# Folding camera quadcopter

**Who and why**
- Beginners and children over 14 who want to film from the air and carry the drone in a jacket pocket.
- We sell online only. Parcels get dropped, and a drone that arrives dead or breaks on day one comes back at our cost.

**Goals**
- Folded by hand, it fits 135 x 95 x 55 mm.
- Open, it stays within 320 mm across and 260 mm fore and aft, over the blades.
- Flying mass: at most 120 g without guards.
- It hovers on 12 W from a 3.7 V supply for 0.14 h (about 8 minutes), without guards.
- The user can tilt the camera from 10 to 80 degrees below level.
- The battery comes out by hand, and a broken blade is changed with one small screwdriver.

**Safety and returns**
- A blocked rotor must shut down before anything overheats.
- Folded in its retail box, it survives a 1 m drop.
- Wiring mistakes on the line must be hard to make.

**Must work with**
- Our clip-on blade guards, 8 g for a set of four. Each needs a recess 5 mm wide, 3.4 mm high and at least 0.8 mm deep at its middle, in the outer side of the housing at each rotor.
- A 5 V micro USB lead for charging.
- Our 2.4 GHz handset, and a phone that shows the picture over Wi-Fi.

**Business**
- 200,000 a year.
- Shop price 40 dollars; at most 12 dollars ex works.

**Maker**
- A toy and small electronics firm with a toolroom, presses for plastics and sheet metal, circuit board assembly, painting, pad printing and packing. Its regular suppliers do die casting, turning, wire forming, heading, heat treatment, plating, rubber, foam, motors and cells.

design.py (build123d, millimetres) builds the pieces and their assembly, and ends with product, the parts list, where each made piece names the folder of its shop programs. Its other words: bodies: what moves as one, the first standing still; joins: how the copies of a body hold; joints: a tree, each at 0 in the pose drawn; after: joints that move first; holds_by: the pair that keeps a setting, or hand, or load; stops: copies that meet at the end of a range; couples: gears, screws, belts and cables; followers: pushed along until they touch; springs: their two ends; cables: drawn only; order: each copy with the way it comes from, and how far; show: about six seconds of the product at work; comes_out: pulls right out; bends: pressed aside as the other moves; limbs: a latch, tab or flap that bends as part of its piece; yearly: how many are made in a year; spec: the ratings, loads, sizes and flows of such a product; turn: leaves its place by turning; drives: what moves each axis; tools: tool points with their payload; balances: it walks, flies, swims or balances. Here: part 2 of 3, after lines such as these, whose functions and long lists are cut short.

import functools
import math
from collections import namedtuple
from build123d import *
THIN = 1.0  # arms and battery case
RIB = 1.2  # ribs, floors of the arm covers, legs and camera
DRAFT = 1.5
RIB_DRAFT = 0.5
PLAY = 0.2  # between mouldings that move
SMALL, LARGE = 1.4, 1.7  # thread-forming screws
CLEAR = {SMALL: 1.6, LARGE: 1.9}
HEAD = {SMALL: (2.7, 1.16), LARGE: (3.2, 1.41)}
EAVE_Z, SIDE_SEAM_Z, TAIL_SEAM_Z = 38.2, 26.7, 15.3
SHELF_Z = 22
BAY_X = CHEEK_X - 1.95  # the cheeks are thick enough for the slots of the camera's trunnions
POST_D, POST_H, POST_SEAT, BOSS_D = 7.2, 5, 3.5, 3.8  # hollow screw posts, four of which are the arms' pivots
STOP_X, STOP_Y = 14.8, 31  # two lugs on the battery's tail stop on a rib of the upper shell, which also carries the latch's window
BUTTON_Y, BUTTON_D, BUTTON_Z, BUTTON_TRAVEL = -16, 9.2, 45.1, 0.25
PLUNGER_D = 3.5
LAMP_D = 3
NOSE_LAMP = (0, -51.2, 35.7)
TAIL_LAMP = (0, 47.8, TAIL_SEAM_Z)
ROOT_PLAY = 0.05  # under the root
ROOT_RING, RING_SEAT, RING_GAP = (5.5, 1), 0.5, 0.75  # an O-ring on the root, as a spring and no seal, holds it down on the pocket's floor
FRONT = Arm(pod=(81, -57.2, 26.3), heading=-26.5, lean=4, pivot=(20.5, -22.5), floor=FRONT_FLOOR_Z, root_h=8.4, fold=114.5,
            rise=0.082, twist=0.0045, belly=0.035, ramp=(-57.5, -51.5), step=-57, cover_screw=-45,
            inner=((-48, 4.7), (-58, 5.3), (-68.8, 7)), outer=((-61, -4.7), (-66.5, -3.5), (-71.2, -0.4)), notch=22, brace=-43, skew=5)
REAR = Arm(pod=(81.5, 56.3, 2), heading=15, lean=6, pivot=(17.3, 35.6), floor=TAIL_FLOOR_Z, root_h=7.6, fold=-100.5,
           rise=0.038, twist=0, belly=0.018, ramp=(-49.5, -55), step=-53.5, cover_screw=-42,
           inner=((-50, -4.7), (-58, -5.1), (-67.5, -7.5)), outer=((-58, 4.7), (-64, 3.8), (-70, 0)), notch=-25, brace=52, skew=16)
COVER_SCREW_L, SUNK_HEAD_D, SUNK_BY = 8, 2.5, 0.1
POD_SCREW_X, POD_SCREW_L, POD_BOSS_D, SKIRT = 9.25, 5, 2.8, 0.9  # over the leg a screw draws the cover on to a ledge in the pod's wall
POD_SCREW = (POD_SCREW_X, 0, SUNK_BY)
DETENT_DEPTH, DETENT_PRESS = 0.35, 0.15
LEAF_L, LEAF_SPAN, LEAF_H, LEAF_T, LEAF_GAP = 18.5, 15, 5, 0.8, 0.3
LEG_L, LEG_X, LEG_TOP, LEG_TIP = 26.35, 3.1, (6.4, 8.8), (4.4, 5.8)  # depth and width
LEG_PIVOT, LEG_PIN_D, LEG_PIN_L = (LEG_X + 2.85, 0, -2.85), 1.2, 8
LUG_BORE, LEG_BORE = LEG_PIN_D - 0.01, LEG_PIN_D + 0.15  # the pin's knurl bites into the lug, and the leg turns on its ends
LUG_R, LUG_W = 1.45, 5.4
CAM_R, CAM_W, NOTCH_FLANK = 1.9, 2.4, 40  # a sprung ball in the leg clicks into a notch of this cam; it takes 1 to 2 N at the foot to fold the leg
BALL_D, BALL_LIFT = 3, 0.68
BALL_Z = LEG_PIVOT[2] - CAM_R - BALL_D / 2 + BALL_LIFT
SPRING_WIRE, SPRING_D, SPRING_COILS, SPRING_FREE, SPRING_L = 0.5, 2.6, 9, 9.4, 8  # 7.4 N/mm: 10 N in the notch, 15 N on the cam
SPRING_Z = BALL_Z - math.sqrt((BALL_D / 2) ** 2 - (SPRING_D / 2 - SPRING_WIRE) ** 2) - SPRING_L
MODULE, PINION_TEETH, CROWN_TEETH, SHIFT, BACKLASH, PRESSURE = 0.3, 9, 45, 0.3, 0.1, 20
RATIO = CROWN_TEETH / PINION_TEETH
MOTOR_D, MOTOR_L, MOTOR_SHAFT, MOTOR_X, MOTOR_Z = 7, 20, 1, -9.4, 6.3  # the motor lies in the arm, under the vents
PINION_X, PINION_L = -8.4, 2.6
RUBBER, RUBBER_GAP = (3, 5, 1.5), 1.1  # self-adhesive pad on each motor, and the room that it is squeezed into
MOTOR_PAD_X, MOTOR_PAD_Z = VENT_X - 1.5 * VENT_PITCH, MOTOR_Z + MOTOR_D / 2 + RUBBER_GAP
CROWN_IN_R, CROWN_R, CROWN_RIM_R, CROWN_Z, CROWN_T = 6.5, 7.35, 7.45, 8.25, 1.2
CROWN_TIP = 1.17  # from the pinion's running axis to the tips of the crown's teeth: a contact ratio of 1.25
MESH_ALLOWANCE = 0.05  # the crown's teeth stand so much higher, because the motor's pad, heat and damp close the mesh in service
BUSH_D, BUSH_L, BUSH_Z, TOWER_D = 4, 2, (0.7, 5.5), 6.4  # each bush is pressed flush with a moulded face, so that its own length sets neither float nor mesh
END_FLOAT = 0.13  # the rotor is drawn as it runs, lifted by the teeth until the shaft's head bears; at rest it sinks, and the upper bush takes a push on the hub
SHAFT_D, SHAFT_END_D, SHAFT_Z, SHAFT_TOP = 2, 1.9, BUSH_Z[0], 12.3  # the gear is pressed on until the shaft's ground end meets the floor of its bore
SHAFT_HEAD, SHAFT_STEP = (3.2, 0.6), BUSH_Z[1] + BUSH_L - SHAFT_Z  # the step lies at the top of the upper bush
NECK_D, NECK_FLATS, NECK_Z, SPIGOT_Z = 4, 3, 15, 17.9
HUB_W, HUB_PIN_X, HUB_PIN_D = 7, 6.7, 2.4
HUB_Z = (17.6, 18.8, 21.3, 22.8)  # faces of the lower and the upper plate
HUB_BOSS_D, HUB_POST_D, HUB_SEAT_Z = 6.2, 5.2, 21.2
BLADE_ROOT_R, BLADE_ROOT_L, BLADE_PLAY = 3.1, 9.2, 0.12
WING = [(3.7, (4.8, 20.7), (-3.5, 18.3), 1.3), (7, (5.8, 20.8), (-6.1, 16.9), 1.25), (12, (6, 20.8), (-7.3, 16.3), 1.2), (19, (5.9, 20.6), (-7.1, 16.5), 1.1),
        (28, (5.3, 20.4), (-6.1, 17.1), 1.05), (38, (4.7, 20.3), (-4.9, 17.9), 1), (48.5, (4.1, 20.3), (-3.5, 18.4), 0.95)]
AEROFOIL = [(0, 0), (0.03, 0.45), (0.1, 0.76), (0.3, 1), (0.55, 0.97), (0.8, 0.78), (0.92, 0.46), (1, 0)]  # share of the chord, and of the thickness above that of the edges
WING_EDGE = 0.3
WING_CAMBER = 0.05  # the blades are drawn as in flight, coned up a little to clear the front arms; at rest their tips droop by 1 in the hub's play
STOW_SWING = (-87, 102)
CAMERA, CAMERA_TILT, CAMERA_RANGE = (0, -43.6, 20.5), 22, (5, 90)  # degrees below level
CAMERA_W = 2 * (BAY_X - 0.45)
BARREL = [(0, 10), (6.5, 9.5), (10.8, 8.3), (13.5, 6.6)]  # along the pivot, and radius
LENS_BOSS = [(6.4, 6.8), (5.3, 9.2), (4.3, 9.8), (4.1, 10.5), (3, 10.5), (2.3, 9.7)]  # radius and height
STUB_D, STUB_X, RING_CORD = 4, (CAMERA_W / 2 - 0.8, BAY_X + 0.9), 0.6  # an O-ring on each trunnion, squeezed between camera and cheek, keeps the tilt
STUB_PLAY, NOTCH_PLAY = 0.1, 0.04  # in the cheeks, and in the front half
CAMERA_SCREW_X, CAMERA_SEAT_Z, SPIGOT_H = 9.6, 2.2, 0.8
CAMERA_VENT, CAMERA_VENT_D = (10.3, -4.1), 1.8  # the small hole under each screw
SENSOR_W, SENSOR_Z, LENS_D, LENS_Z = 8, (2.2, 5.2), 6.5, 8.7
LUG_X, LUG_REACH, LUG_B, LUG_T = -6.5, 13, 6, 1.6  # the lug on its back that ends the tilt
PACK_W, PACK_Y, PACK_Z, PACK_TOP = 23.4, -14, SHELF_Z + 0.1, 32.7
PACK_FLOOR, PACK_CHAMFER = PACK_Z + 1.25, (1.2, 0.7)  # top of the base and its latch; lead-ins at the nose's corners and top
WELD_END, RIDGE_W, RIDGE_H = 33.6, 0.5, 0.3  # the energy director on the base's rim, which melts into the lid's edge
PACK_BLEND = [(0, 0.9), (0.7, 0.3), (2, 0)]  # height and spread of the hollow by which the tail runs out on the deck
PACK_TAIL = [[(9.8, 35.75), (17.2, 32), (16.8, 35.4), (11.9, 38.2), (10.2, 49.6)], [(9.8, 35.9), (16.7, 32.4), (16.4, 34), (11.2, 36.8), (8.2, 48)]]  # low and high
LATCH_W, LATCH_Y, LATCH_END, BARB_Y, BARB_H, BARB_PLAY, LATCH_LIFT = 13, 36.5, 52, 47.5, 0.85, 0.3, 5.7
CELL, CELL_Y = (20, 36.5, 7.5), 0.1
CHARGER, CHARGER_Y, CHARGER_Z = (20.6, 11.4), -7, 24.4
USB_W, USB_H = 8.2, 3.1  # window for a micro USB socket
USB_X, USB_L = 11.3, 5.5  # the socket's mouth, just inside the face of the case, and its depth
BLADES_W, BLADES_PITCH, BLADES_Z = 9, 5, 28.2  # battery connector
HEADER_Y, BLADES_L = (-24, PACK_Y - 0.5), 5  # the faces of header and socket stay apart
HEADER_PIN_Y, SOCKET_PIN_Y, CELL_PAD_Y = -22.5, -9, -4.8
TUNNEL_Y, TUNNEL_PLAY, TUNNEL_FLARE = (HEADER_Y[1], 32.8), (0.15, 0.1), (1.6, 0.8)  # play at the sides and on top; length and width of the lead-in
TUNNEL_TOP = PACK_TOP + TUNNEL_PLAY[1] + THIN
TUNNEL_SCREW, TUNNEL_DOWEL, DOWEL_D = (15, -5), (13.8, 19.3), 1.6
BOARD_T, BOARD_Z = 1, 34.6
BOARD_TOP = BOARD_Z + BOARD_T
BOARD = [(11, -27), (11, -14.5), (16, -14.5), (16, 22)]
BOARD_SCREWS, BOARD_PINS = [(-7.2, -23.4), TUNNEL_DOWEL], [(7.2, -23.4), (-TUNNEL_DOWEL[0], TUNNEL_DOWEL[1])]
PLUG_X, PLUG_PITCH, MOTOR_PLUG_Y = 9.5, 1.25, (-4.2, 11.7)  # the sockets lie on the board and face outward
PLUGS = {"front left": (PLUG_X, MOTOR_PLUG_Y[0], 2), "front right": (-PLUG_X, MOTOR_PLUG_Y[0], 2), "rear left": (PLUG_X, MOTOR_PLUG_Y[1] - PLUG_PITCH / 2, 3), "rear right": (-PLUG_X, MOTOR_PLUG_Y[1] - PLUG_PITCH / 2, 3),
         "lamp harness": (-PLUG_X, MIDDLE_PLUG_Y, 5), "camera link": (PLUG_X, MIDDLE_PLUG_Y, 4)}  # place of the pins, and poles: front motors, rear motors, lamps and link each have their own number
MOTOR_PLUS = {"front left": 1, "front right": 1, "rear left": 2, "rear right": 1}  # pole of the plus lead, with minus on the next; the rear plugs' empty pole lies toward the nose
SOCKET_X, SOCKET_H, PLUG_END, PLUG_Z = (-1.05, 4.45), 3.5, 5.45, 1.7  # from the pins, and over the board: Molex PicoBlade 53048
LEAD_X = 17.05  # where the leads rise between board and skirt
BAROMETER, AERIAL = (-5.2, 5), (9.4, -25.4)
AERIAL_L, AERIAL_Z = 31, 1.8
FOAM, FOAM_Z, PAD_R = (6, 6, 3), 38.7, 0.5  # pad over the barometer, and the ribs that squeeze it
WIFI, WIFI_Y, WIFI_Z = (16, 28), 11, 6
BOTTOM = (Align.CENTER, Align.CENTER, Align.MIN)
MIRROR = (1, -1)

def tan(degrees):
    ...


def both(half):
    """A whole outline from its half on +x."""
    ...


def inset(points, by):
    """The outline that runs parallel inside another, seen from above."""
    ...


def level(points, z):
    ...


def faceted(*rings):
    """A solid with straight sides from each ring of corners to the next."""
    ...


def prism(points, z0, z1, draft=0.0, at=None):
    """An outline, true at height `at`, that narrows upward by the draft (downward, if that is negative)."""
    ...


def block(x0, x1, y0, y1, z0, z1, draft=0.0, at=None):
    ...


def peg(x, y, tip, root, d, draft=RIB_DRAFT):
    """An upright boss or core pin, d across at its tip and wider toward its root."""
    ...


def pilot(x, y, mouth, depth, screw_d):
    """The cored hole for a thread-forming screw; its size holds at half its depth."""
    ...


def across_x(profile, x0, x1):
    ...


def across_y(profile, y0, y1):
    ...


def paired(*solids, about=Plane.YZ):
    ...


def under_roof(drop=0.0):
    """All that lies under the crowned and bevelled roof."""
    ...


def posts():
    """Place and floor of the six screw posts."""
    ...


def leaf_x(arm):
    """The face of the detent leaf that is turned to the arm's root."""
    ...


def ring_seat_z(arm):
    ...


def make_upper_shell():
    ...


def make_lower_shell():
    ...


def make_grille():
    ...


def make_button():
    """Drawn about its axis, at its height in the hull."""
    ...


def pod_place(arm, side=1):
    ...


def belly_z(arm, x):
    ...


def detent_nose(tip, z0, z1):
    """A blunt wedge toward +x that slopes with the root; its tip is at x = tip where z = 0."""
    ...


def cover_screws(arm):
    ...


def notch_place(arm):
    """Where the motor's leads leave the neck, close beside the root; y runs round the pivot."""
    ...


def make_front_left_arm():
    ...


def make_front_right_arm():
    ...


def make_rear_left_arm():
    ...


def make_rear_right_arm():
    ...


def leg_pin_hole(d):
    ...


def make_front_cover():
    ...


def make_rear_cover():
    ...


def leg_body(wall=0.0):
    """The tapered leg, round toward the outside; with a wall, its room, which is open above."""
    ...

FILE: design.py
def leg_notches():
    """The corner that swings under the cover, and the way for the lug."""
    x, _, z = LEG_PIVOT
    with BuildPart() as corner:
        with BuildSketch(Plane.XZ):
            Polygon((x, z), (x, 1), (0, 1), (0, z), align=None)
            with Locations((x, z)):
                Circle(-z, mode=Mode.SUBTRACT)
        extrude(amount=6, both=True)
    return [corner.part, block(0, x - 1, -LUG_W / 2 - 0.1, LUG_W / 2 + 0.1, z - CAM_R - 0.25, 1, -RIB_DRAFT)]


def make_leg():
    x, _, z = LEG_PIVOT
    top, guide = z - CAM_R - 0.25, BALL_D / 2 + 0.05
    with BuildPart() as ledges:  # three ribs guide the ball, and two ledges seat its spring
        for y, z in ((guide, top), (SPRING_D / 2 - SPRING_WIRE - 0.05, SPRING_Z)):
            add(paired(block(x - RIB / 2, x + RIB / 2, y, 5, -LEG_L, z, RIB_DRAFT, at=top), about=Plane.XZ))
        add(block(x + guide, 10, -THIN / 2, THIN / 2, -LEG_L, top, RIB_DRAFT, at=top))
        add(leg_body(RIB / 2), mode=Mode.INTERSECT)
    with BuildPart() as leg:
        add(leg_body())
        fillet(leg.edges().filter_by(lambda e: e.length > LEG_L - 1), 1)
        fillet(leg.edges().group_by(Axis.Z)[0], 0.6)
        add([leg_body(RIB), *leg_notches(), leg_pin_hole(LEG_BORE)], mode=Mode.SUBTRACT)
        add(ledges.part)
    return leg.part


def make_leg_spring():
    with BuildPart() as spring:
        Cylinder(SPRING_D / 2, SPRING_L, align=BOTTOM)
        Hole(SPRING_D / 2 - SPRING_WIRE)
    return spring.part


def make_detent_leaf():
    """A strip along y whose nose, toward +x, clicks into the root's two grooves."""
    with BuildPart() as leaf:
        with BuildSketch(Plane.YZ):
            Polygon(*both([(LEAF_SPAN / 2 - 0.2, 0.1), (LEAF_SPAN / 2 - 0.2, 1.5), (LEAF_L / 2 + 0.5, 1.5), (LEAF_L / 2 + 0.5, LEAF_H)]), align=None)
        extrude(amount=LEAF_T, dir=(-1, 0, 0))
        with BuildPart():
            add(detent_nose(LEAF_GAP + DETENT_DEPTH + DETENT_PRESS, 1.1, LEAF_H))  # it passes over the arm's gate
            add(block(-0.4, 5, -5, 5, 0, 9), mode=Mode.INTERSECT)
    return leaf.part


# ================================================================ rotor drive
def involute(angle):
    return math.tan(angle) - angle


PITCH_R = MODULE * PINION_TEETH / 2
BASE_R = PITCH_R * math.cos(math.radians(PRESSURE))
TIP_R, DEDENDUM_R = PITCH_R + MODULE * (1 + SHIFT), PITCH_R - MODULE * (1.4 - SHIFT)


def half_tooth(r):
    """Half the angle that a tooth of the pinion takes at radius r."""
    return (math.pi / 2 + 2 * SHIFT * tan(PRESSURE)) / PINION_TEETH + involute(math.radians(PRESSURE)) - involute(math.acos(min(1, BASE_R / r)))


def make_pinion():
    """Along z, with a tooth on +x."""
    radii = [BASE_R + (TIP_R - BASE_R) * k / 3 for k in range(4)]
    polar = lambda r, a: (r * math.cos(a), r * math.sin(a))
    with BuildPart() as pinion:
        with BuildSketch():
            with BuildLine():
                for k in range(PINION_TEETH):
                    a, pitch = k * math.tau / PINION_TEETH, math.tau / PINION_TEETH
                    for side in MIRROR:
                        Spline(*[polar(r, a + side * half_tooth(r)) for r in radii])
                    Line(*[polar(TIP_R, a + side * half_tooth(TIP_R)) for side in MIRROR])
                    Line(polar(BASE_R, a + half_tooth(BASE_R)), polar(DEDENDUM_R + 0.07, a + half_tooth(BASE_R)))
                    ThreePointArc(polar(DEDENDUM_R + 0.07, a + half_tooth(BASE_R)), polar(DEDENDUM_R, a + pitch / 2), polar(DEDENDUM_R + 0.07, a + pitch - half_tooth(BASE_R)))
                    Line(polar(DEDENDUM_R + 0.07, a - half_tooth(BASE_R)), polar(BASE_R, a - half_tooth(BASE_R)))
            make_face()
            Circle(MOTOR_SHAFT / 2 - 0.005, mode=Mode.SUBTRACT)  # the knurl of the motor's shaft bites into it
        extrude(amount=PINION_L)
        chamfer(pinion.edges().filter_by(GeomType.CIRCLE).filter_by(lambda e: e.is_closed).sort_by(Axis.Z)[0], 0.15)
    return pinion.part


def crown_tooth():
    """At each radius the tooth is the rack that rolls on the pinion at that radius' speed."""
    axis_z = MOTOR_Z + MESH_ALLOWANCE

    def section(r):
        rolling = r / RATIO
        thick = 2 * rolling * (math.pi / PINION_TEETH - half_tooth(rolling)) - BACKLASH
        slope = math.tan(math.acos(BASE_R / rolling))
        edge = [(thick / 2 + (h - rolling) * slope, axis_z + h) for h in (CROWN_TIP, CROWN_Z - axis_z + 0.03)]
        return [(r, y, z) for y, z in both(edge)]
    return faceted(section(CROWN_IN_R), section(CROWN_R))


def neck_section(grow):
    with BuildSketch() as section:
        Circle(NECK_D / 2 + grow)
        Rectangle(NECK_D + 2, NECK_FLATS + 2 * grow, mode=Mode.INTERSECT)
    return section.sketch


def gear_windows():
    with BuildPart() as windows:
        with BuildSketch(Plane.XY.offset(CROWN_Z - 0.5)) as gaps:
            Circle(CROWN_IN_R - 0.4)
            Circle(3, mode=Mode.SUBTRACT)
            with PolarLocations(4.5, 5):
                Rectangle(5, 1.3, mode=Mode.SUBTRACT)
            fillet(gaps.vertices(), 0.5)
        extrude(amount=CROWN_T + 1)
    return windows.part


def make_crown_gear():
    """Spoked wheel with its teeth underneath, and the white neck that drives the hub."""
    with BuildPart() as gear:
        add(peg(0, 0, CROWN_Z, CROWN_Z + CROWN_T, 2 * CROWN_RIM_R, 0))
        add(gear_windows(), mode=Mode.SUBTRACT)
        with PolarLocations(0, CROWN_TEETH):
            add(crown_tooth())
        add([peg(0, 0, BUSH_Z[1] + BUSH_L + END_FLOAT, CROWN_Z, 3.7, 20), peg(0, 0, NECK_Z, CROWN_Z, NECK_D + 0.04)])
        extrude(Plane.XY.offset(NECK_Z) * neck_section(0), amount=SPIGOT_Z - NECK_Z, taper=RIB_DRAFT)
        chamfer(gear.edges().group_by(Axis.Z)[-1], 0.3)
        add([peg(0, 0, SHAFT_TOP, 7, SHAFT_END_D - 0.06, 0), pilot(0, 0, SPIGOT_Z, -4.3, SMALL), peg(0, 0, CROWN_Z - 0.3, 7, SHAFT_END_D - 0.06, 30)], mode=Mode.SUBTRACT)
    return gear.part


def shaft_profile():
    (head_d, head_h), length = SHAFT_HEAD, SHAFT_TOP - SHAFT_Z
    return [(0, -head_h), (head_d / 2 - 0.15, -head_h), (head_d / 2, 0.15 - head_h), (head_d / 2, 0), (SHAFT_D / 2, 0), (SHAFT_D / 2, SHAFT_STEP), (SHAFT_END_D / 2, SHAFT_STEP + 0.15),
            (SHAFT_END_D / 2, length - 0.3), (SHAFT_END_D / 2 - 0.17, length), (0, length)]


def make_rotor_shaft():
    """Its head takes the rotor's lift against the lower bush; the knurled end is pressed into the gear, to the floor of its bore."""
    with BuildPart() as shaft:
        with BuildSketch(Plane.XZ):
            Polygon(*shaft_profile(), align=None)
        revolve(axis=Axis.Z)
    return shaft.part


# ================================================================ propellers
def make_lower_hub():
    with BuildPart() as hub:
        with BuildSketch(Plane.XY.offset(HUB_Z[0])):
            SlotCenterToCenter(2 * HUB_PIN_X, HUB_W)
            Polygon(*both([(2.6, -4.2), (3.6, -3), (3.6, 3), (2.6, 4.2)]), align=None)
        extrude(amount=HUB_Z[1] - HUB_Z[0], taper=1)
        add(peg(0, 0, NECK_Z, HUB_Z[0], HUB_BOSS_D, 3))
        with BuildPart() as pins:
            add([peg(side * HUB_PIN_X, 0, HUB_Z[2] + 0.6, HUB_Z[1], HUB_PIN_D - 0.05) for side in MIRROR])
            chamfer(pins.edges().group_by(Axis.Z)[-1], 0.3)
        extrude(Plane.XY.offset(NECK_Z) * neck_section(0.04), amount=SPIGOT_Z - NECK_Z, taper=RIB_DRAFT, mode=Mode.SUBTRACT)
        add(peg(0, 0, NECK_Z, HUB_Z[2], CLEAR[SMALL], 0), mode=Mode.SUBTRACT)
    return hub.part


def make_upper_hub():
    with BuildPart() as hub:
        with BuildSketch(Plane.XY.offset(HUB_Z[2])):
            RectangleRounded(2 * HUB_PIN_X + HUB_W, HUB_W + 0.2, 3)
        extrude(amount=HUB_Z[3] - HUB_Z[2], taper=2)
        fillet(hub.edges().group_by(Axis.Z)[-1], 0.35)
        add(peg(0, 0, HUB_Z[1], HUB_Z[2], HUB_POST_D, 1))
        add([peg(0, 0, HUB_SEAT_Z, 24, HEAD[SMALL][0] + 0.6, 2), peg(0, 0, HUB_Z[1], HUB_Z[3], CLEAR[SMALL], 0)], mode=Mode.SUBTRACT)
        add([peg(side * HUB_PIN_X, 0, HUB_Z[2] + 0.7, HUB_Z[2] - 0.1, HUB_PIN_D + 0.02, 6) for side in MIRROR], mode=Mode.SUBTRACT)
        add(peg(HUB_PIN_X, 0, HUB_Z[3] - 0.15, 24, 1.6, 20), mode=Mode.SUBTRACT)
    return hub.part


def camber_line(row):
    """Leading edge, middle and trailing edge of a wing section."""
    x, (y0, z0), (y1, z1), _ = row
    return [(x, y0, z0), (x, (y0 + y1) / 2, (z0 + z1) / 2 + WING_CAMBER * (y0 - y1)), (x, y1, z1)]


def aerofoil(row):
    """A round nose and a fine trailing edge about the camber line; the mould parts in the two narrow lands."""
    line, thick = Edge.make_three_point_arc(*camber_line(row)), row[3]
    top, bottom = [[line @ share + Vector(0, 0, side * (WING_EDGE + full * (thick - WING_EDGE)) / 2) for share, full in AEROFOIL] for side in MIRROR]
    steps = [math.sqrt(share) for share, _ in AEROFOIL]
    return Wire([Edge.make_spline(top, parameters=steps), Edge.make_line(top[-1], bottom[-1]), Edge.make_spline(bottom, parameters=steps), Edge.make_line(bottom[0], top[0])])


def under_wing(reach=25.0):
    """All that lies under the wing's middle surface."""
    sections = []
    for row in WING:
        lead, middle, trail = camber_line(row)
        x = row[0]
        sides = Wire.make_polygon([trail, (x, -reach, trail[2]), (x, -reach, -10), (x, reach, -10), (x, reach, lead[2]), lead], close=False)
        sections.append(Wire([Edge.make_three_point_arc(lead, middle, trail), *sides.edges()]))
    return Solid.make_loft(sections)


@functools.cache
def anticlockwise_blade():
    """Drawn about its pin, along +x, with the leading edge toward +y."""
    low, high = HUB_Z[1] + BLADE_PLAY / 2, HUB_Z[2] - BLADE_PLAY / 2
    with BuildPart() as wing:
        add(Solid.make_loft([aerofoil(row) for row in WING]))
        with BuildSketch(Plane.XY.offset(12)) as plan:
            (x0, (lead0, _), _, _), (x1, (lead1, _), (trail1, _), _) = WING[0], WING[-1]
            Polygon((x0 - 1, -9), (x1 - 9, -9), (x1 - 2.1, trail1 - 0.4), (x1 - 0.9, trail1 + 0.7), (x1 - 0.1, lead1 - 0.4), (x1 - 0.9, lead1 + 0.4), (x1 - 9, 9), (x0 - 1, 9), align=None)
            fillet(plan.vertices().filter_by(lambda v: v.X > x1 - 1 and trail1 < v.Y < lead1), 0.8)
        extrude(amount=12, dir=(0, 0, 1), mode=Mode.INTERSECT)
    with BuildPart() as root:
        with BuildSketch(Plane.XY.offset(15)):
            Circle(BLADE_ROOT_R)
            with Locations((3.6, 0)):
                Ellipse(BLADE_ROOT_L - 3.6, BLADE_ROOT_R + 0.1)
        extrude(amount=high - 15)
        add([under_wing(), block(-5, WING[0][0], -5, 5, 10, low)], mode=Mode.SUBTRACT)
        with BuildSketch(Plane.XY.offset(high)):
            with Locations((3.6, 0)):
                Ellipse(BLADE_ROOT_L - 4.5, BLADE_ROOT_R - 0.7)
                Rectangle(20, 20, align=(Align.MIN, Align.CENTER), mode=Mode.INTERSECT)
        extrude(amount=-0.5, mode=Mode.SUBTRACT)
    with BuildPart() as blade:
        add([wing.part, root.part])
        add(peg(0, 0, low - 1, high + 1, HUB_PIN_D + PLAY, 0), mode=Mode.SUBTRACT)
    return blade.part


def make_anticlockwise_blade():
    return anticlockwise_blade()


def make_clockwise_blade():
    return mirror(anticlockwise_blade(), Plane.XZ)


# ================================================================ camera, drawn with the lens along z and the pivot along x
def barrel(wall=0.0):
    with BuildPart() as body:
        with BuildSketch(Plane.XZ):
            with BuildLine():
                crown = [(x - wall * lean, r - wall * upright) for (x, r), lean, upright in zip(BARREL, (0, 0.15, 0.42, 1), (1, 1, 0.92, 0.45))]
                Spline(*both(crown[::-1]))
                x, r = crown[-1]
                Polyline((x, r), (x, 0), (-x, 0), (-x, r))
            make_face()
        revolve(axis=Axis.X)
    return body.part


def camera_half(side):
    """The cup on that side of the pivot."""
    with BuildPart() as cup:
        for wall, mode in ((0, Mode.ADD), (RIB, Mode.SUBTRACT)):
            with BuildPart(mode=mode):
                add(barrel(wall))
                add(block(wall - CAMERA_W / 2, CAMERA_W / 2 - wall, -12, 12, *sorted((0, 12 * side)), side, at=0), mode=Mode.INTERSECT)
    return cup.part


def trunnions(play=0.0):
    """They belong to the back half; with play, the notches by which they locate the front half."""
    with BuildPart() as stub:
        add(Solid.make_cylinder(STUB_D / 2 + play, STUB_X[1] - STUB_X[0] + play, Plane.YZ.offset(STUB_X[0] - play)))
        chamfer(stub.edges().filter_by(GeomType.CIRCLE), 0.2)
    return paired(stub.part)


def make_camera_front():
    with BuildPart() as fittings:
        add([peg(side * CAMERA_SCREW_X, 0, SPIGOT_H, 11, 5.5) for side in MIRROR])
        seat = SENSOR_W / 2 + RIB + 0.1
        add(block(-seat, seat, -seat, seat, SENSOR_Z[0] + 1, 11, -RIB_DRAFT))  # seat of the module
        add(barrel(THIN / 2), mode=Mode.INTERSECT)
    with BuildPart() as front:
        add(camera_half(1))
        with BuildPart():
            with BuildSketch(Plane.XZ):
                Polygon((0, LENS_BOSS[0][1]), *LENS_BOSS, (0, LENS_BOSS[-1][1]), align=None)
            revolve(axis=Axis.Z)
            add(barrel(THIN / 2), mode=Mode.SUBTRACT)
        add(fittings.part)
        add([*trunnions(NOTCH_PLAY), *paired(peg(*CAMERA_VENT, 3, 12, CAMERA_VENT_D, 0))], mode=Mode.SUBTRACT)
        add([block(-SENSOR_W / 2 - 0.05, SENSOR_W / 2 + 0.05, -SENSOR_W / 2 - 0.05, SENSOR_W / 2 + 0.05, 0, 8, RIB_DRAFT, at=8), peg(0, 0, LENS_Z, 0, LENS_D + 0.1), peg(0, 0, LENS_Z - 1, 12, 2 * LENS_BOSS[-1][0], 0)], mode=Mode.SUBTRACT)
        for side in MIRROR:
            x = side * CAMERA_SCREW_X
            add([peg(x, 0, CAMERA_SEAT_Z, 12, HEAD[SMALL][0] + 0.1), peg(x, 0, 0, 3, CLEAR[SMALL], 0)], mode=Mode.SUBTRACT)
    return front.part


def flex_slot():
    return block(-3, 3, 3.4, 4.6, -12, -5)


def make_camera_back():
    with BuildPart() as fittings:
        add([peg(side * CAMERA_SCREW_X, 0, SPIGOT_H, -11, 3.4) for side in MIRROR])
        add(paired(block(CAMERA_SCREW_X, (CAMERA_W - RIB) / 2, -RIB, RIB, -11, 0, RIB_DRAFT, at=0)))  # webs behind the trunnions
        add([block(-2.5, 2.5, -RIB / 2, RIB / 2, -11, SENSOR_Z[0], RIB_DRAFT, at=SENSOR_Z[0]), block(-RIB / 2, RIB / 2, -2.5, 2.5, -11, SENSOR_Z[0], RIB_DRAFT, at=SENSOR_Z[0])])
        add(barrel(THIN / 2), mode=Mode.INTERSECT)
    with BuildPart() as back:
        add([camera_half(-1), fittings.part, *trunnions()])
        with BuildPart():
            add(block(LUG_X - LUG_B / 2, LUG_X + LUG_B / 2, -LUG_T / 2, LUG_T / 2, -LUG_REACH, -7, -RIB_DRAFT))
            add(barrel(THIN / 2), mode=Mode.SUBTRACT)
        add([flex_slot(), *[pilot(side * CAMERA_SCREW_X, 0, SPIGOT_H, -6.2, SMALL) for side in MIRROR]], mode=Mode.SUBTRACT)
    return back.part


# ================================================================ battery
def pack_outline(end):
    corner, _ = PACK_CHAMFER
    return both([(PACK_W / 2 - corner, PACK_Y), (PACK_W / 2, PACK_Y + corner), (PACK_W / 2, end)])


def tail_ring(z, out=0.0):
    """The outline of the battery's tail at that height, with its flanks and the backs of its wings moved out by so much."""
    share, ways = (z - PACK_Z) / (40 - PACK_Z), ((0, 0), (0, 0), (0, 1), (1, 1), (1, 0))
    return both([(x0 + (x1 - x0) * share + out * u, y0 + (y1 - y0) * share + out * v, z) for (x0, y0), (x1, y1), (u, v) in zip(*PACK_TAIL, ways)])


@functools.cache
def pack(wall=0.0):
    """The battery's case with the tail; with a wall, its room, which is open below."""
    with BuildPart() as body:
        if wall:
            add(faceted(*[level(inset(both([(half[3][0] + 0.25, half[0][1]), half[4]]), wall), z) for half, z in zip(PACK_TAIL, (PACK_Z, 40))]))
        else:
            add(faceted(*[tail_ring(PACK_Z + up, out) for up, out in PACK_BLEND], tail_ring(40)))
        add(under_roof(wall * 1.08), mode=Mode.INTERSECT)
        add(prism(inset(pack_outline(37.6 + wall if wall else 36.6), wall), PACK_Z, PACK_TOP - wall, 1))
    return body.part


def weld_step():
    """Inside the hull the lid's edge stands on the base's rim."""
    return block(-PACK_W / 2 - 0.5, PACK_W / 2 + 0.5, PACK_Y - 20, WELD_END, PACK_Z - 1, PACK_FLOOR, 1)

def pack_windows():
    """Notches for the connector, the USB socket and the latch; the last one keeps the latch from being bent too far."""
    top = CHARGER_Z + BOARD_T
    return [block(-BLADES_W / 2 - 0.1, BLADES_W / 2 + 0.1, PACK_Y - 1, PACK_Y + 2, PACK_Z - 1, top + 5.8, RIB_DRAFT, at=top + 5.8),
            block(PACK_W / 2 - 2, PACK_W / 2 + 1, CHARGER_Y - USB_W / 2, CHARGER_Y + USB_W / 2, PACK_Z - 1, top + USB_H, RIB_DRAFT, at=top + USB_H),
            block(-LATCH_W / 2 - 0.4, LATCH_W / 2 + 0.4, 46, 52, PACK_Z - 1, PACK_Z + 2.5, 1)]


def make_battery_lid():
    _, brow = PACK_CHAMFER
    with BuildPart() as lid:
        add(pack())
        add(paired(block(STOP_X - RIB / 2, STOP_X + RIB / 2, STOP_Y, 34.5, PACK_Z, PACK_TOP - 1, RIB_DRAFT, at=SIDE_SEAM_Z)))  # stops
        add(across_x([(PACK_Y, PACK_TOP - brow - 0.2), (PACK_Y + brow + 0.2, PACK_TOP), (PACK_Y, PACK_TOP)], -PACK_W, PACK_W), mode=Mode.SUBTRACT)
        add([pack(THIN), weld_step(), *pack_windows()], mode=Mode.SUBTRACT)
        for y in (CHARGER_Y - 5.2, CHARGER_Y + 4.6):  # ribs over the charging board, which stay clear of it as the case is welded
            add(paired(block(PACK_W / 2 - 2.4, PACK_W / 2 - 0.6, y - 0.3, y + 0.6, CHARGER_Z + BOARD_T + 0.1, PACK_TOP - 0.5, -RIB_DRAFT)))
    return lid.part


def weld_ridges():
    """Along the middle of the lid's wall, but for its two windows."""
    section = lambda middle: [(middle - RIDGE_W / 2, PACK_FLOOR), (middle + RIDGE_W / 2, PACK_FLOOR), (middle, PACK_FLOOR + RIDGE_H)]
    x, (corner, _) = (PACK_W - THIN) / 2, PACK_CHAMFER
    sides = [across_y(section(side * x), start, WELD_END - 0.3) for side, start in zip(MIRROR, (CHARGER_Y + USB_W / 2 + 0.4, PACK_Y + corner + 0.2))]
    return [*sides, *paired(across_x(section(PACK_Y + THIN / 2), BLADES_W / 2 + 0.5, PACK_W / 2 - corner - 0.2))]


def make_battery_base():
    """The floor of the case, with the tongue that latches it in the hull."""
    top, x, floor = CHARGER_Z + BOARD_T, PACK_W / 2 - THIN - 0.03, PACK_FLOOR
    with BuildPart() as base:
        add([prism(pack_outline(WELD_END - 0.1), PACK_Z, floor, 1), prism(both([(x, WELD_END - 1), (x, 37.3), (9.15, 48.45)]), PACK_Z, floor, DRAFT)])
        add(block(-LATCH_W / 2 - 1, LATCH_W / 2 + 1, LATCH_Y, 55, PACK_Z - 1, floor + 1), mode=Mode.SUBTRACT)
        add(across_x([(LATCH_Y - 1, PACK_Z), (BARB_Y - 2.6, PACK_Z), (BARB_Y - 0.6, PACK_Z - BARB_H), (BARB_Y, PACK_Z - BARB_H), (BARB_Y + 0.03, PACK_Z), (LATCH_END, PACK_Z),
                      (LATCH_END, floor + 0.6), (LATCH_END - 1, floor + 0.6), (LATCH_END - 1.3, floor), (LATCH_Y - 1, floor)], -LATCH_W / 2, LATCH_W / 2))
        add(weld_ridges())
        lip = x - 0.05  # two lips inside the lid's wall locate it
        add(paired(across_y([(lip - 1.1, floor), (lip, floor), (lip - 0.01, floor + 0.45), (lip - 0.2, floor + 0.8), (lip - 0.9, floor + 0.8)], 2, WELD_END - 1)))
        add(block(-BLADES_W / 2, BLADES_W / 2, PACK_Y + 0.05, PACK_Y + THIN + 0.1, PACK_Z + 0.5, top - 0.05, RIB_DRAFT))  # sills of the two windows
        add(block(x - 0.05, PACK_W / 2 - 0.03, CHARGER_Y - USB_W / 2 + 0.05, CHARGER_Y + USB_W / 2 - 0.05, PACK_Z + 0.5, top - 0.5, RIB_DRAFT))
        for y in (CHARGER_Y - 5.2, CHARGER_Y + 4.6):
            add(paired(block(6.5, x - 0.6, y - 0.5, y + 0.7, PACK_Z + 0.5, CHARGER_Z, RIB_DRAFT)))
        y = CHARGER_Y + CHARGER[1] / 2 + 0.05  # stops behind the board
        add(paired(block(x - 1.5, x - 0.1, y, y + RIB, PACK_Z + 0.5, top, RIB_DRAFT)))
    return base.part


def tunnel_body(wall=0.0):
    """The battery's way, open below, with a flared mouth; with a wall, its outside."""
    (front, rear), (side, above), (run, flare) = TUNNEL_Y, TUNNEL_PLAY, TUNNEL_FLARE

    def section(y, grow):
        heights = (SHELF_Z - (not wall), PACK_TOP + above + wall + grow)
        return [(x, y, z) for x, z in both([(PACK_W / 2 + side + wall + grow - (z - PACK_Z) * tan(1), z) for z in heights])]

    with BuildPart() as body:
        add(faceted(section(front - 2, 0), section(rear - run, 0), section(rear + run / 2, 1.5 * flare)))
        add(block(-20, 20, front - wall - 0.1, rear + (not wall), 10, 40, RIB_DRAFT, at=SHELF_Z), mode=Mode.INTERSECT)
    return body.part


def tunnel_cores():
    """Under the board's four bosses; the two rear ones take the lower shell's dowels."""
    (x, y), (front_x, front_y) = TUNNEL_DOWEL, BOARD_PINS[0]
    return paired(peg(x, y, SHELF_Z + 5, SHELF_Z - 1, DOWEL_D), peg(x, y, SHELF_Z + 0.3, SHELF_Z - 1, DOWEL_D, 45), peg(front_x, front_y, SHELF_Z + 5, SHELF_Z - 1, DOWEL_D))


def make_battery_tunnel():
    """Guides the battery to its connector, parts it from the leads, backs the header and carries the flight board."""
    half, (back, face) = BLADES_W / 2 + 0.1, HEADER_Y
    with BuildPart() as tunnel:
        add([tunnel_body(THIN), block(-half - THIN, half + THIN, back - 0.1 - RIB, face, SHELF_Z, BOARD_Z, RIB_DRAFT, at=BOARD_Z)])
        add([peg(x, y, BOARD_Z, SHELF_Z, BOSS_D - 0.2) for x, y in BOARD_SCREWS + BOARD_PINS])
        x, y = BOARD_PINS[0]
        add(block(-x, x, y - RIB, y + RIB, SHELF_Z, BOARD_Z, RIB_DRAFT, at=BOARD_Z))  # webs to the two front bosses
        add(paired(peg(PACK_W / 2 - 1, -10.5, BOARD_Z, TUNNEL_TOP - 0.5, 2)))  # pads under the board's wings
        for x, y in BOARD_PINS:
            add([peg(x, y, BOARD_TOP, BOARD_Z, DOWEL_D - 0.15), peg(x, y, BOARD_TOP + 0.4, BOARD_TOP, DOWEL_D - 0.62, 30)])
        x, y = TUNNEL_SCREW
        add(paired(peg(x, y, SHELF_Z + RIB, SHELF_Z, BOSS_D + 0.2), block(PACK_W / 2 + 0.5, x, y - BOSS_D / 2, y + BOSS_D / 2, SHELF_Z, SHELF_Z + RIB, RIB_DRAFT)))
        add([tunnel_body(), *tunnel_cores(), *paired(peg(x, y, SHELF_Z - 1, SHELF_Z + 2, CLEAR[LARGE], 0))], mode=Mode.SUBTRACT)
        add(block(-half, half, back - 0.1, face + BLADES_L + 0.5, SHELF_Z - 1, 40, -RIB_DRAFT, at=BLADES_Z - 2.8), mode=Mode.SUBTRACT)  # the header's pocket
        add(paired(block(PACK_W / 2 - 0.2, 20, face - 5, face + 1.3, SHELF_Z - 1, 40, -RIB_DRAFT)), mode=Mode.SUBTRACT)  # past the posts of the front leaves
        add(paired(block(PLUG_X - 0.9, PLUG_X + 0.9, MOTOR_PLUG_Y[0] - 2, MOTOR_PLUG_Y[1] + 2, PACK_TOP - 1, 40)), mode=Mode.SUBTRACT)  # under the sockets' pins
        add([pilot(x, y, BOARD_Z, -5, LARGE) for x, y in BOARD_SCREWS], mode=Mode.SUBTRACT)
    return tunnel.part


# ================================================================ boards
def plug_pins(count):
    return [(k - (count - 1) / 2) * PLUG_PITCH for k in range(count)]


def board_outline():
    with BuildSketch() as outline:
        Polygon(*both(BOARD), align=None)
        fillet(outline.vertices(), 1)
    return outline.sketch


def make_flight_board():
    with BuildPart() as board:
        extrude(board_outline(), amount=BOARD_T, dir=(0, 0, 1))
        add([peg(x, y, 0, BOARD_T, 2, 0) for x, y in BOARD_SCREWS] + [peg(x, y, 0, BOARD_T, DOWEL_D, 0) for x, y in BOARD_PINS], mode=Mode.SUBTRACT)
        add([peg(x, y + dy, 0, BOARD_T, 0.5, 0) for x, y, pins in PLUGS.values() for dy in plug_pins(pins)], mode=Mode.SUBTRACT)
        add([peg(*AERIAL, 0, BOARD_T, 0.9, 0), *[peg(side * BLADES_PITCH / 2, HEADER_PIN_Y, 0, BOARD_T, 1.6, 0) for side in MIRROR]], mode=Mode.SUBTRACT)
    return board.part


def charger_outline():
    with BuildSketch() as outline:
        RectangleRounded(*CHARGER, 0.5)
    return outline.sketch


def make_charging_board():
    with BuildPart() as board:
        with BuildSketch():
            add(charger_outline())
            with Locations(*[(side * BLADES_PITCH / 2, y - CHARGER_Y) for side in MIRROR for y in (SOCKET_PIN_Y, CELL_PAD_Y)]):
                Circle(0.7, mode=Mode.SUBTRACT)
        extrude(amount=BOARD_T)
    return board.part


def pad(length, width, thick):
    with BuildPart() as body:
        with BuildSketch():
            RectangleRounded(length, width, PAD_R)
        extrude(amount=thick)
    return body.part


def make_barometer_pad():
    """Open-cell foam that keeps draughts off the barometer; its adhesive side is turned away from the port."""
    return pad(*FOAM)


def make_rubber_pad():
    return pad(*RUBBER)


def cross_recess(d, top):
    return [Rot(Z=turn) * across_y(both([(0.2, top - 0.6 * d), (0.55 * d, top)]), -0.17, 0.17) for turn in (0, 90)]


def screw(d, length):
    head_d, head_h = HEAD[d]
    with BuildPart() as body:
        with BuildSketch(Plane.XZ):
            Polygon((0, -length), (0.15, -length), (d / 2, 0.8 * d - length), (d / 2, 0), (head_d / 2, 0), (head_d / 2, 0.58 * head_h), (0.35 * head_d, head_h), (0, head_h), align=None)
        revolve(axis=Axis.Z)
        add(cross_recess(d, head_h), mode=Mode.SUBTRACT)
    return body.part


def make_small_screw():
    return screw(SMALL, 7)


def sunk_screw(length):
    """Countersunk; the origin is the top of its head."""
    with BuildPart() as body:
        with BuildSketch(Plane.XZ):
            Polygon((0, -length), (0.15, -length), (SMALL / 2, 0.8 * SMALL - length), (SMALL / 2, (SMALL - SUNK_HEAD_D) / 2), (SUNK_HEAD_D / 2, 0), (0, 0), align=None)
        revolve(axis=Axis.Z)
        add(cross_recess(SMALL, 0), mode=Mode.SUBTRACT)
    return body.part


def make_cover_screw():
    return sunk_screw(COVER_SCREW_L)


def make_pod_screw():
    return sunk_screw(POD_SCREW_L)


def make_shell_screw():
    return screw(LARGE, 6)


def make_board_screw():
    return screw(LARGE, 5)


def make_leg_pin():
    with BuildPart() as pin:
        Cylinder(LEG_PIN_D / 2, LEG_PIN_L, align=BOTTOM)
        chamfer(pin.edges().filter_by(GeomType.CIRCLE), 0.1)
    return pin.part


def make_leg_ball():
    with BuildPart() as ball:
        Sphere(BALL_D / 2)
    return ball.part


def o_ring(bore, cord):
    with BuildPart() as ring:
        Torus((bore + cord) / 2, cord / 2)
    return ring.part


def make_camera_ring():
    return o_ring(STUB_D, RING_CORD)


def make_root_ring():
    return o_ring(*ROOT_RING)


def make_bush():
    with BuildPart() as bush:
        Cylinder(BUSH_D / 2, BUSH_L, align=BOTTOM)
        Hole(SHAFT_D / 2 + 0.015)
        chamfer(bush.edges().filter_by(GeomType.CIRCLE), 0.1)
    return bush.part


def make_motor_can():
    with BuildPart() as can:
        with Locations((0, 0, -MOTOR_L)):
            Cylinder(MOTOR_D / 2, MOTOR_L, align=BOTTOM)
        fillet(can.edges().group_by(Axis.Z)[-1], 0.4)
        Cylinder(1.25, 0.5, align=BOTTOM)
        with Locations((0, 0, -MOTOR_L)):
            Cylinder(MOTOR_D / 2 - 0.5, 0.8, mode=Mode.SUBTRACT)
        with Locations((0, 0, 0.5)):
            Hole(MOTOR_SHAFT / 2 + 0.03, MOTOR_L - 1.5)
    return can.part


def make_motor_shaft():
    with BuildPart() as shaft:
        with Locations((0, 0, 3 - MOTOR_L)):
            Cylinder(MOTOR_SHAFT / 2, MOTOR_L + 2, align=BOTTOM)
        chamfer(shaft.edges().group_by(Axis.Z)[-1], 0.1)
    return shaft.part


def make_switch_body():
    with BuildPart() as body:
        Box(6, 6, 3.5, align=BOTTOM)
        with GridLocations(7.5, 4.5, 2, 2):
            Box(1.5, 0.7, 0.3, align=BOTTOM)
        add(peg(0, 0, 2.7 - BUTTON_TRAVEL, 4, PLUNGER_D + PLAY, 0), mode=Mode.SUBTRACT)
    return body.part


def make_switch_plunger():
    with BuildPart() as plunger:
        add(peg(0, 0, 2.7, 5, PLUNGER_D, 0))
        chamfer(plunger.edges().group_by(Axis.Z)[-1], 0.15)
    return plunger.part


def make_lamp():
    with BuildPart() as lamp:
        add([peg(0, 0, 0, 1, LAMP_D + 0.8, 0), peg(0, 0, 1, 5.15, LAMP_D, 0)])
        fillet(lamp.edges().group_by(Axis.Z)[-1], 1.4)
        add([block(side * 1.25 - 0.25, side * 1.25 + 0.25, -0.25, 0.25, -4, 0) for side in MIRROR])
    return lamp.part


def make_cell():
    width, length, thick = CELL
    with BuildPart() as cell:
        add(block(-width / 2, width / 2, 4, length, 0, thick))
        fillet(cell.edges().filter_by(Axis.Y), 2)
        add(block(1 - width / 2, width / 2 - 1, 0, 4, 0.7, thick - 0.7))  # protection board under tape
    return cell.part


def blades(*stations):
    """The connector's two blades, or their slots: each station is y, and what is added to half their thickness and half their height."""
    return paired(faceted(*[[(BLADES_PITCH / 2 + u * (0.3 + wide), y, BLADES_Z + v * (1.5 + high)) for u, v in ((-1, -1), (1, -1), (1, 1), (-1, 1))] for y, wide, high in stations]))


def make_battery_header():
    """Hangs under the flight board, with its back against the tunnel; drawn in place."""
    back, face = HEADER_Y
    with BuildPart() as header:
        add(block(-BLADES_W / 2, BLADES_W / 2, back, face, BLADES_Z - 2.8, BOARD_Z))
        chamfer(header.edges().group_by(Axis.Z)[0], 0.5)
        add(blades((face, 0, 0), (face + BLADES_L - 0.8, 0, 0), (face + BLADES_L, -0.18, -0.5)))
        add([peg(side * BLADES_PITCH / 2, HEADER_PIN_Y, BOARD_Z, BOARD_Z + 2, 1.4, 0) for side in MIRROR])
    return header.part


def make_battery_socket():
    """Stands on the charging board; each slot has a funnel; drawn in place."""
    top = CHARGER_Z + BOARD_T
    with BuildPart() as socket:
        add(block(-BLADES_W / 2, BLADES_W / 2, PACK_Y, SOCKET_PIN_Y + 1.4, top, top + 5.6))
        add([peg(side * BLADES_PITCH / 2, SOCKET_PIN_Y, top, top - 1.8, 1.2, 0) for side in MIRROR])
        add(blades((PACK_Y, 0.5, 0.7), (PACK_Y + 0.8, 0.02, 0.3), (PACK_Y + BLADES_L, 0.02, 0.3)), mode=Mode.SUBTRACT)
    return socket.part


def make_usb_socket():
    """Stands on the charging board; its mouth faces +x."""
    with BuildPart() as socket:
        add(block(-USB_L, 0, -3.75, 3.75, 0, 2.5))
        add(block(0.6 - USB_L, 0.1, -3.45, 3.45, 0.3, 2.2), mode=Mode.SUBTRACT)
        add(block(0.5 - USB_L, -1, -1.8, 1.8, 1.3, 1.9))  # tongue with the contacts
    return socket.part


def plug_nose(pins, play):
    half, mouth = pins * PLUG_PITCH / 2 + 0.35 + play, SOCKET_X[1]
    return [block(mouth - 3.2, mouth, -half, half, PLUG_Z - 1.1 - play, PLUG_Z + 1.1 + play), block(mouth - 3.2, mouth, -0.4 - play, 0.4 + play, PLUG_Z, PLUG_Z + 1.5 + play)]  # with its key


def lead_socket(pins):
    """Its mouth faces +x, and pin 1 lies toward -y."""
    with BuildPart() as socket:
        add(block(*SOCKET_X, -pins * PLUG_PITCH / 2 - 0.875, pins * PLUG_PITCH / 2 + 0.875, 0, SOCKET_H))
        add(plug_nose(pins, -0.01), mode=Mode.SUBTRACT)
        add([peg(0, y, 0, -BOARD_T - 0.6, 0.4, 0) for y in plug_pins(pins)])
    return socket.part


def lead_plug(pins):
    with BuildPart() as plug:
        add([*plug_nose(pins, 0), block(SOCKET_X[1], PLUG_END, -pins * PLUG_PITCH / 2 - 0.8, pins * PLUG_PITCH / 2 + 0.8, PLUG_Z - 1.4, PLUG_Z + 1.5)])
    return plug.part


def make_lead_socket():
    return lead_socket(2)


def make_lead_plug():
    return lead_plug(2)


def make_rear_socket():
    return lead_socket(3)


def make_rear_plug():
    return lead_plug(3)


def make_harness_socket():
    return lead_socket(5)


def make_harness_plug():
    return lead_plug(5)


def make_link_socket():
    return lead_socket(4)


def make_link_plug():
    return lead_plug(4)


def make_barometer():
    with BuildPart() as chip:
        Box(2, 2.5, 1, align=BOTTOM)
    return chip.part


def make_aerial():
    """A quarter wave of insulated wire, which leaves the board's front edge and stands free in the nose."""
    with BuildPart() as aerial:
        with BuildLine(Plane.YZ) as path:
            FilletPolyline((0, -BOARD_T), (0, AERIAL_Z), (AERIAL_Z - AERIAL_L, AERIAL_Z), radius=1.5)
        with BuildSketch(Plane.XY.offset(-BOARD_T)):
            Circle(0.4)
        sweep(path=path.line)
    return aerial.part


def make_camera_module():
    with BuildPart() as module:
        add([block(-SENSOR_W / 2, SENSOR_W / 2, -SENSOR_W / 2, SENSOR_W / 2, *SENSOR_Z), peg(0, 0, SENSOR_Z[1], LENS_Z, LENS_D, 0)])
        add(peg(0, 0, LENS_Z - 0.5, LENS_Z + 0.1, 2, 50), mode=Mode.SUBTRACT)
    return module.part


def make_wifi_module():
    width, length = WIFI
    with BuildPart() as module:
        Box(width, length, 0.8, align=BOTTOM)
        add(block(-6, 6, -5, 9, 0.8, 2.8))  # shield
        add([block(-7, 1, -length / 2, 3.5 - length / 2, 0.8, 2.2), block(2, 7.5, -length / 2, 3.5 - length / 2, 0.8, 3.4)])  # sockets of the camera and the link
        add(block(-3.5, 3.5, 11, 13, 0.8, 1.8))  # chip aerial
    return module.part


# ================================================================ places
# Name, arm, side, sense of rotation from above, bearing of the hub and swing of its two blades as it stands
Rotor = namedtuple("Rotor", "name arm side sense bearing swing")
ROTORS = [Rotor("front left", FRONT, 1, -1, -126, (2, 1)), Rotor("front right", FRONT, -1, 1, 121, (4, -3)),
          Rotor("rear left", REAR, 1, 1, -60, (3, 3)), Rotor("rear right", REAR, -1, -1, -123, (-4, -4))]
CAMERA_PLACE = Pos(*CAMERA) * Rot(X=90 + CAMERA_TILT)
FLIP = Rot(X=180)


def pod(r):
    return pod_place(r.arm, r.side)


def hub_turn(r):
    return r.bearing - (r.arm.heading if r.side > 0 else 180 - r.arm.heading)


def hub(r):
    return pod(r) * Rot(Z=hub_turn(r))


def blade(r, k):
    return hub(r) * Rot(Z=180 * k) * Pos(HUB_PIN_X) * Rot(Z=r.swing[k])


def motor(r):
    return pod(r) * Plane((MOTOR_X, 0, MOTOR_Z), x_dir=(0, 0, -1), z_dir=(1, 0, 0)).location


def pinion(r):
    return motor(r) * Pos(0, 0, PINION_X - MOTOR_X) * Rot(Z=RATIO * (hub_turn(r) - 180))


def leaf(r):
    x, y, z = leaf_x(r.arm), r.arm.pivot[1], r.arm.floor + ROOT_PLAY
    return Pos(r.side * x, y, z) * Rot(Z=90 - 90 * r.side)


def plug(name):
    x, y, _ = PLUGS[name]
    return Pos(x, y, BOARD_TOP) * Rot(Z=180 * (x < 0))


FRONT_LEADS, REAR_LEADS = [[name for name, (_, _, poles) in PLUGS.items() if poles == count] for count in (2, 3)]

if __name__ == "__main__":
    small_screw, cover_screw, shell_screw, board_screw, lamp = make_small_screw(), make_cover_screw(), make_shell_screw(), make_board_screw(), make_lamp()
    front_cover, rear_cover, leg, leg_pin, detent_leaf = make_front_cover(), make_rear_cover(), make_leg(), make_leg_pin(), make_detent_leaf()
    motor_can, motor_shaft, motor_pinion, crown_gear, rotor_shaft, bush = make_motor_can(), make_motor_shaft(), make_pinion(), make_crown_gear(), make_rotor_shaft(), make_bush()
    lower_hub, upper_hub, left_hand, right_hand = make_lower_hub(), make_upper_hub(), make_anticlockwise_blade(), make_clockwise_blade()
    two_pole_socket, two_pole_plug, camera_ring = make_lead_socket(), make_lead_plug(), make_camera_ring()
    rear_socket, rear_plug = make_rear_socket(), make_rear_plug()
    root_ring, rubber_pad, pod_screw, leg_ball, leg_spring = make_root_ring(), make_rubber_pad(), make_pod_screw(), make_leg_ball(), make_leg_spring()
    assembly = Compound(children=[
        Location() * make_lower_shell(),  # Lower shell-1
        Location() * make_upper_shell(),  # Upper shell-1
        Location() * make_grille(),  # Grille-1
        *[Pos(x, y, floor + POST_SEAT) * FLIP * shell_screw for x, y, floor in posts()],  # Shell screw
        Pos(0, BUTTON_Y) * make_button(),  # Power button-1
        Pos(*NOSE_LAMP) * Rot(X=90) * lamp,  # Nose lamp-1
        Pos(*TAIL_LAMP) * Rot(X=-90) * make_lamp(),  # Tail lamp-1
        Location() * make_battery_tunnel(),  # Battery tunnel-1
        *[Pos(side * TUNNEL_SCREW[0], TUNNEL_SCREW[1], SHELF_Z + RIB) * board_screw for side in MIRROR],  # Tunnel screw
        Pos(0, 0, BOARD_Z) * make_flight_board(),  # Flight board-1
        *[Pos(x, y, BOARD_TOP) * board_screw for x, y in BOARD_SCREWS],  # Board screw
        Pos(0, BUTTON_Y, BOARD_TOP) * make_switch_body(),  # Switch body-1
        Pos(0, BUTTON_Y, BOARD_TOP) * make_switch_plunger(),  # Switch plunger-1
        Pos(*BAROMETER, BOARD_TOP) * make_barometer(),  # Barometer-1
        Pos(*BAROMETER, FOAM_Z) * FLIP * make_barometer_pad(),  # Barometer pad-1
        Pos(*AERIAL, BOARD_TOP) * make_aerial(),  # Aerial-1
        Location() * make_battery_header(),  # Battery header-1
        *[plug(name) * two_pole_socket for name in FRONT_LEADS],  # Lead socket
        *[plug(name) * two_pole_plug for name in FRONT_LEADS],  # Lead plug
        *[plug(name) * rear_socket for name in REAR_LEADS],  # Rear socket
        *[plug(name) * rear_plug for name in REAR_LEADS],  # Rear plug
        plug("lamp harness") * make_harness_socket(),  # Harness socket-1
        plug("lamp harness") * make_harness_plug(),  # Harness plug-1
        plug("camera link") * make_link_socket(),  # Link socket-1
        plug("camera link") * make_link_plug(),  # Link plug-1
        Pos(0, WIFI_Y, WIFI_Z) * make_wifi_module(),  # Wi-Fi module-1
        CAMERA_PLACE * make_camera_front(),  # Camera front-1
        CAMERA_PLACE * make_camera_back(),  # Camera back-1
        CAMERA_PLACE * make_camera_module(),  # Camera module-1
        *[CAMERA_PLACE * Pos(side * CAMERA_SCREW_X, 0, CAMERA_SEAT_Z) * small_screw for side in MIRROR],  # Camera screw
        *[CAMERA_PLACE * Pos(side * (BAY_X + CAMERA_W / 2) / 2) * Rot(Y=90) * camera_ring for side in MIRROR],  # Camera ring
        Location() * make_battery_lid(),  # Battery lid-1
        Location() * make_battery_base(),  # Battery base-1
        Pos(0, CELL_Y, PACK_FLOOR) * make_cell(),  # Cell-1
        Pos(0, CHARGER_Y, CHARGER_Z) * make_charging_board(),  # Charging board-1
        Location() * make_battery_socket(),  # Battery socket-1
        Pos(USB_X, CHARGER_Y, CHARGER_Z + BOARD_T) * make_usb_socket(),  # USB socket-1
        pod(ROTORS[0]) * make_front_left_arm(),  # Front left arm-1
        pod(ROTORS[1]) * make_front_right_arm(),  # Front right arm-1
        pod(ROTORS[2]) * make_rear_left_arm(),  # Rear left arm-1
        pod(ROTORS[3]) * make_rear_right_arm(),  # Rear right arm-1
        *[leaf(r) * detent_leaf for r in ROTORS],  # Detent leaf
        *[Pos(r.side * r.arm.pivot[0], r.arm.pivot[1], ring_seat_z(r.arm) + RING_GAP / 2) * root_ring for r in ROTORS],  # Root ring
        *[pod(r) * Pos(MOTOR_PAD_X, 0, MOTOR_PAD_Z) * FLIP * rubber_pad for r in ROTORS],  # Motor pad
        *[pod(r) * front_cover for r in ROTORS[:2]],  # Front cover
        *[pod(r) * rear_cover for r in ROTORS[2:]],  # Rear cover
        *[pod(r) * Pos(*at) * FLIP * cover_screw for r in ROTORS for at in cover_screws(r.arm)],  # Cover screw
        *[pod(r) * Pos(*POD_SCREW) * FLIP * pod_screw for r in ROTORS],  # Pod screw
        *[pod(r) * leg for r in ROTORS[:2]],  # Leg
        *[pod(r) * Pos(LEG_PIVOT[0], 0, SPRING_Z) * leg_spring for r in ROTORS[:2]],  # Leg spring
        *[pod(r) * Pos(LEG_PIVOT[0], 0, BALL_Z) * leg_ball for r in ROTORS[:2]],  # Leg ball
        *[pod(r) * Pos(*LEG_PIVOT) * Rot(X=90) * Pos(0, 0, -LEG_PIN_L / 2) * leg_pin for r in ROTORS[:2]],  # Leg pin
        *[motor(r) * motor_can for r in ROTORS],  # Motor can
        *[motor(r) * motor_shaft for r in ROTORS],  # Motor shaft
        *[pinion(r) * motor_pinion for r in ROTORS],  # Pinion
        *[pod(r) * Pos(0, 0, z) * bush for r in ROTORS for z in BUSH_Z],  # Bush
        *[hub(r) * Pos(0, 0, SHAFT_Z) * rotor_shaft for r in ROTORS],  # Rotor shaft
        *[hub(r) * crown_gear for r in ROTORS],  # Crown gear
        *[hub(r) * lower_hub for r in ROTORS],  # Lower hub
        *[hub(r) * upper_hub for r in ROTORS],  # Upper hub
        *[hub(r) * Pos(0, 0, HUB_SEAT_Z) * small_screw for r in ROTORS],  # Hub screw
        *[blade(r, k) * left_hand for r in ROTORS if r.sense > 0 for k in (0, 1)],  # Anticlockwise blade
        *[blade(r, k) * right_hand for r in ROTORS if r.sense < 0 for k in (0, 1)],  # Clockwise blade
    ])


# ================================================================ product
def point(place, *at):
    return list((place * Pos(*at)).position)


def way(place, *direction):
    return list((place * Pos(Vector(*direction).normalized())).position - place.position)


def arm_copies(r):
    """Names of the copies that belong to one arm."""
    n = ROTORS.index(r) + 1
    first_blade = 2 * [q for q in ROTORS if q.sense == r.sense].index(r) + 1
    names = {piece: f"{piece}-{n}" for piece in ("Detent leaf", "Leg", "Leg ball", "Leg spring", "Leg pin", "Pod screw", "Motor pad", "Motor can", "Motor shaft", "Pinion", "Rotor shaft", "Crown gear", "Lower hub", "Upper hub", "Hub screw")}
    return names | {"Arm": f"{r.name.capitalize()} arm-1", "Cover": f"Front cover-{n}" if r.arm is FRONT else f"Rear cover-{n - 2}",
                    "Screws": [f"Cover screw-{3 * n - k}" for k in (2, 1, 0)], "Bushes": [f"Bush-{2 * n - 1}", f"Bush-{2 * n}"],
                    "Blades": [f"{'Anticlockwise' if r.sense > 0 else 'Clockwise'} blade-{first_blade + k}" for k in (0, 1)]}


def stowed(r):
    """Joint values that set the hub across its arm and lay both blades along it, a little off the hull."""
    turn = r.sense * (90 + math.copysign(r.arm.skew, r.side * r.arm.fold) - hub_turn(r)) % 180
    first = 1 if (hub_turn(r) + r.sense * turn) % 360 < 180 else -1
    return {f"{r.name} rotor": turn, **{f"{r.name} blade {k + 1}": STOW_SWING[r.sense * first * MIRROR[k] > 0] - r.sense * r.swing[k] for k in (0, 1)}}


def wire(colour, d, *through):
    return {"d": d, "finish": f"{colour} plastic", "through": [list(stop) for stop in through]}


def in_hull(side, at, direction):
    return "hull", [side * at[0], *at[1:]], [side * direction[0], *direction[1:]]


def into_plug(name, pin):
    """Up between the tunnel and the hull's flank, and in at that pin of the plug."""
    x, y, z = point(plug(name), PLUG_END, plug_pins(PLUGS[name][2])[pin - 1], PLUG_Z)
    side, bend = math.copysign(1, x), LEAD_X - abs(x)
    return [*[in_hull(side, (LEAD_X, y, height), (0, 0, 1)) for height in (SIDE_SEAM_Z + 2, z - bend)], in_hull(side, (abs(x), y, z), (-1, 0, 0))]


def motor_lead(r, k, colour):
    """From the motor along the arm, out beside the root, through the pocket and a slack loop, and up to its plug; the first lead, red or white, is plus."""
    arm, pole, out = r.arm, MIRROR[k], math.copysign(1, r.arm.notch)
    in_arm = lambda at, direction: (f"{r.name} arm", point(pod(r), at[0], r.side * at[1], at[2]), way(pod(r), direction[0], r.side * direction[1], direction[2]))
    notch = notch_place(arm)
    stops = [in_arm((MOTOR_X - MOTOR_L + 0.4, 1.4 * pole, MOTOR_Z), (-1, 0, 0)),
             in_arm((arm.cover_screw, 2.5 * pole, belly_z(arm, arm.cover_screw) + 6), (-1, 0, 0)),
             in_arm((arm.step, 1.2 * out, notch.position.Z + pole / 2), (-1, 0, 0)),
             in_arm(point(notch, 0.4, -3.4 * out, pole / 2), way(notch, -0.7, out, 0)),
             in_arm(point(notch, 0, 1.5 * out, pole / 2), way(notch, 0, out, 0))]
    if arm is FRONT:
        z = arm.floor + 2.6 + pole / 2
        stops += [in_hull(r.side, (17.4, -13, z), (-1, 0.45, -0.3)), in_hull(r.side, (14.4, -10.6 + pole / 2, z - 4), (0, 0.2, -1)), in_hull(r.side, (15.3, -7.8, 25.8 + pole / 2), (0.4, 1, 0))]
    else:
        z = arm.floor + 6.4 + pole / 2
        stops += [in_hull(r.side, (14.6, 28.5, z), (-1, -0.25, 0.5 - 0.6 * pole)), in_hull(r.side, (11.2, 22.5, z), (0, -1, 0)), in_hull(r.side, (11.2, 17.5, z - 1), (0, -1, -0.3)),
                  in_hull(r.side, (14.2, MOTOR_PLUG_Y[1] - r.side * pole / 2, 14), (0.4, -0.3, 1))]
    return wire(colour, 0.7, *stops, *into_plug(r.name, MOTOR_PLUS[r.name] + k))


BLADES_IN = {joint: value for r in ROTORS for joint, value in stowed(r).items()}
LEGS_IN = {f"{r.name} leg": 90 for r in ROTORS if r.arm is FRONT}
FRONT_IN, REAR_IN = [{f"{r.name} fold": abs(arm.fold) for r in ROTORS if r.arm is arm} for arm in (FRONT, REAR)]
STOWED = {joint: value for joint, value in BLADES_IN.items() if "blade" in joint} | LEGS_IN
bodies, joins, joints, stops, couples, followers, springs, bends, drives, cables, arm_steps = {"hull": []}, [], [], [], [], [], [], [], [], [], []
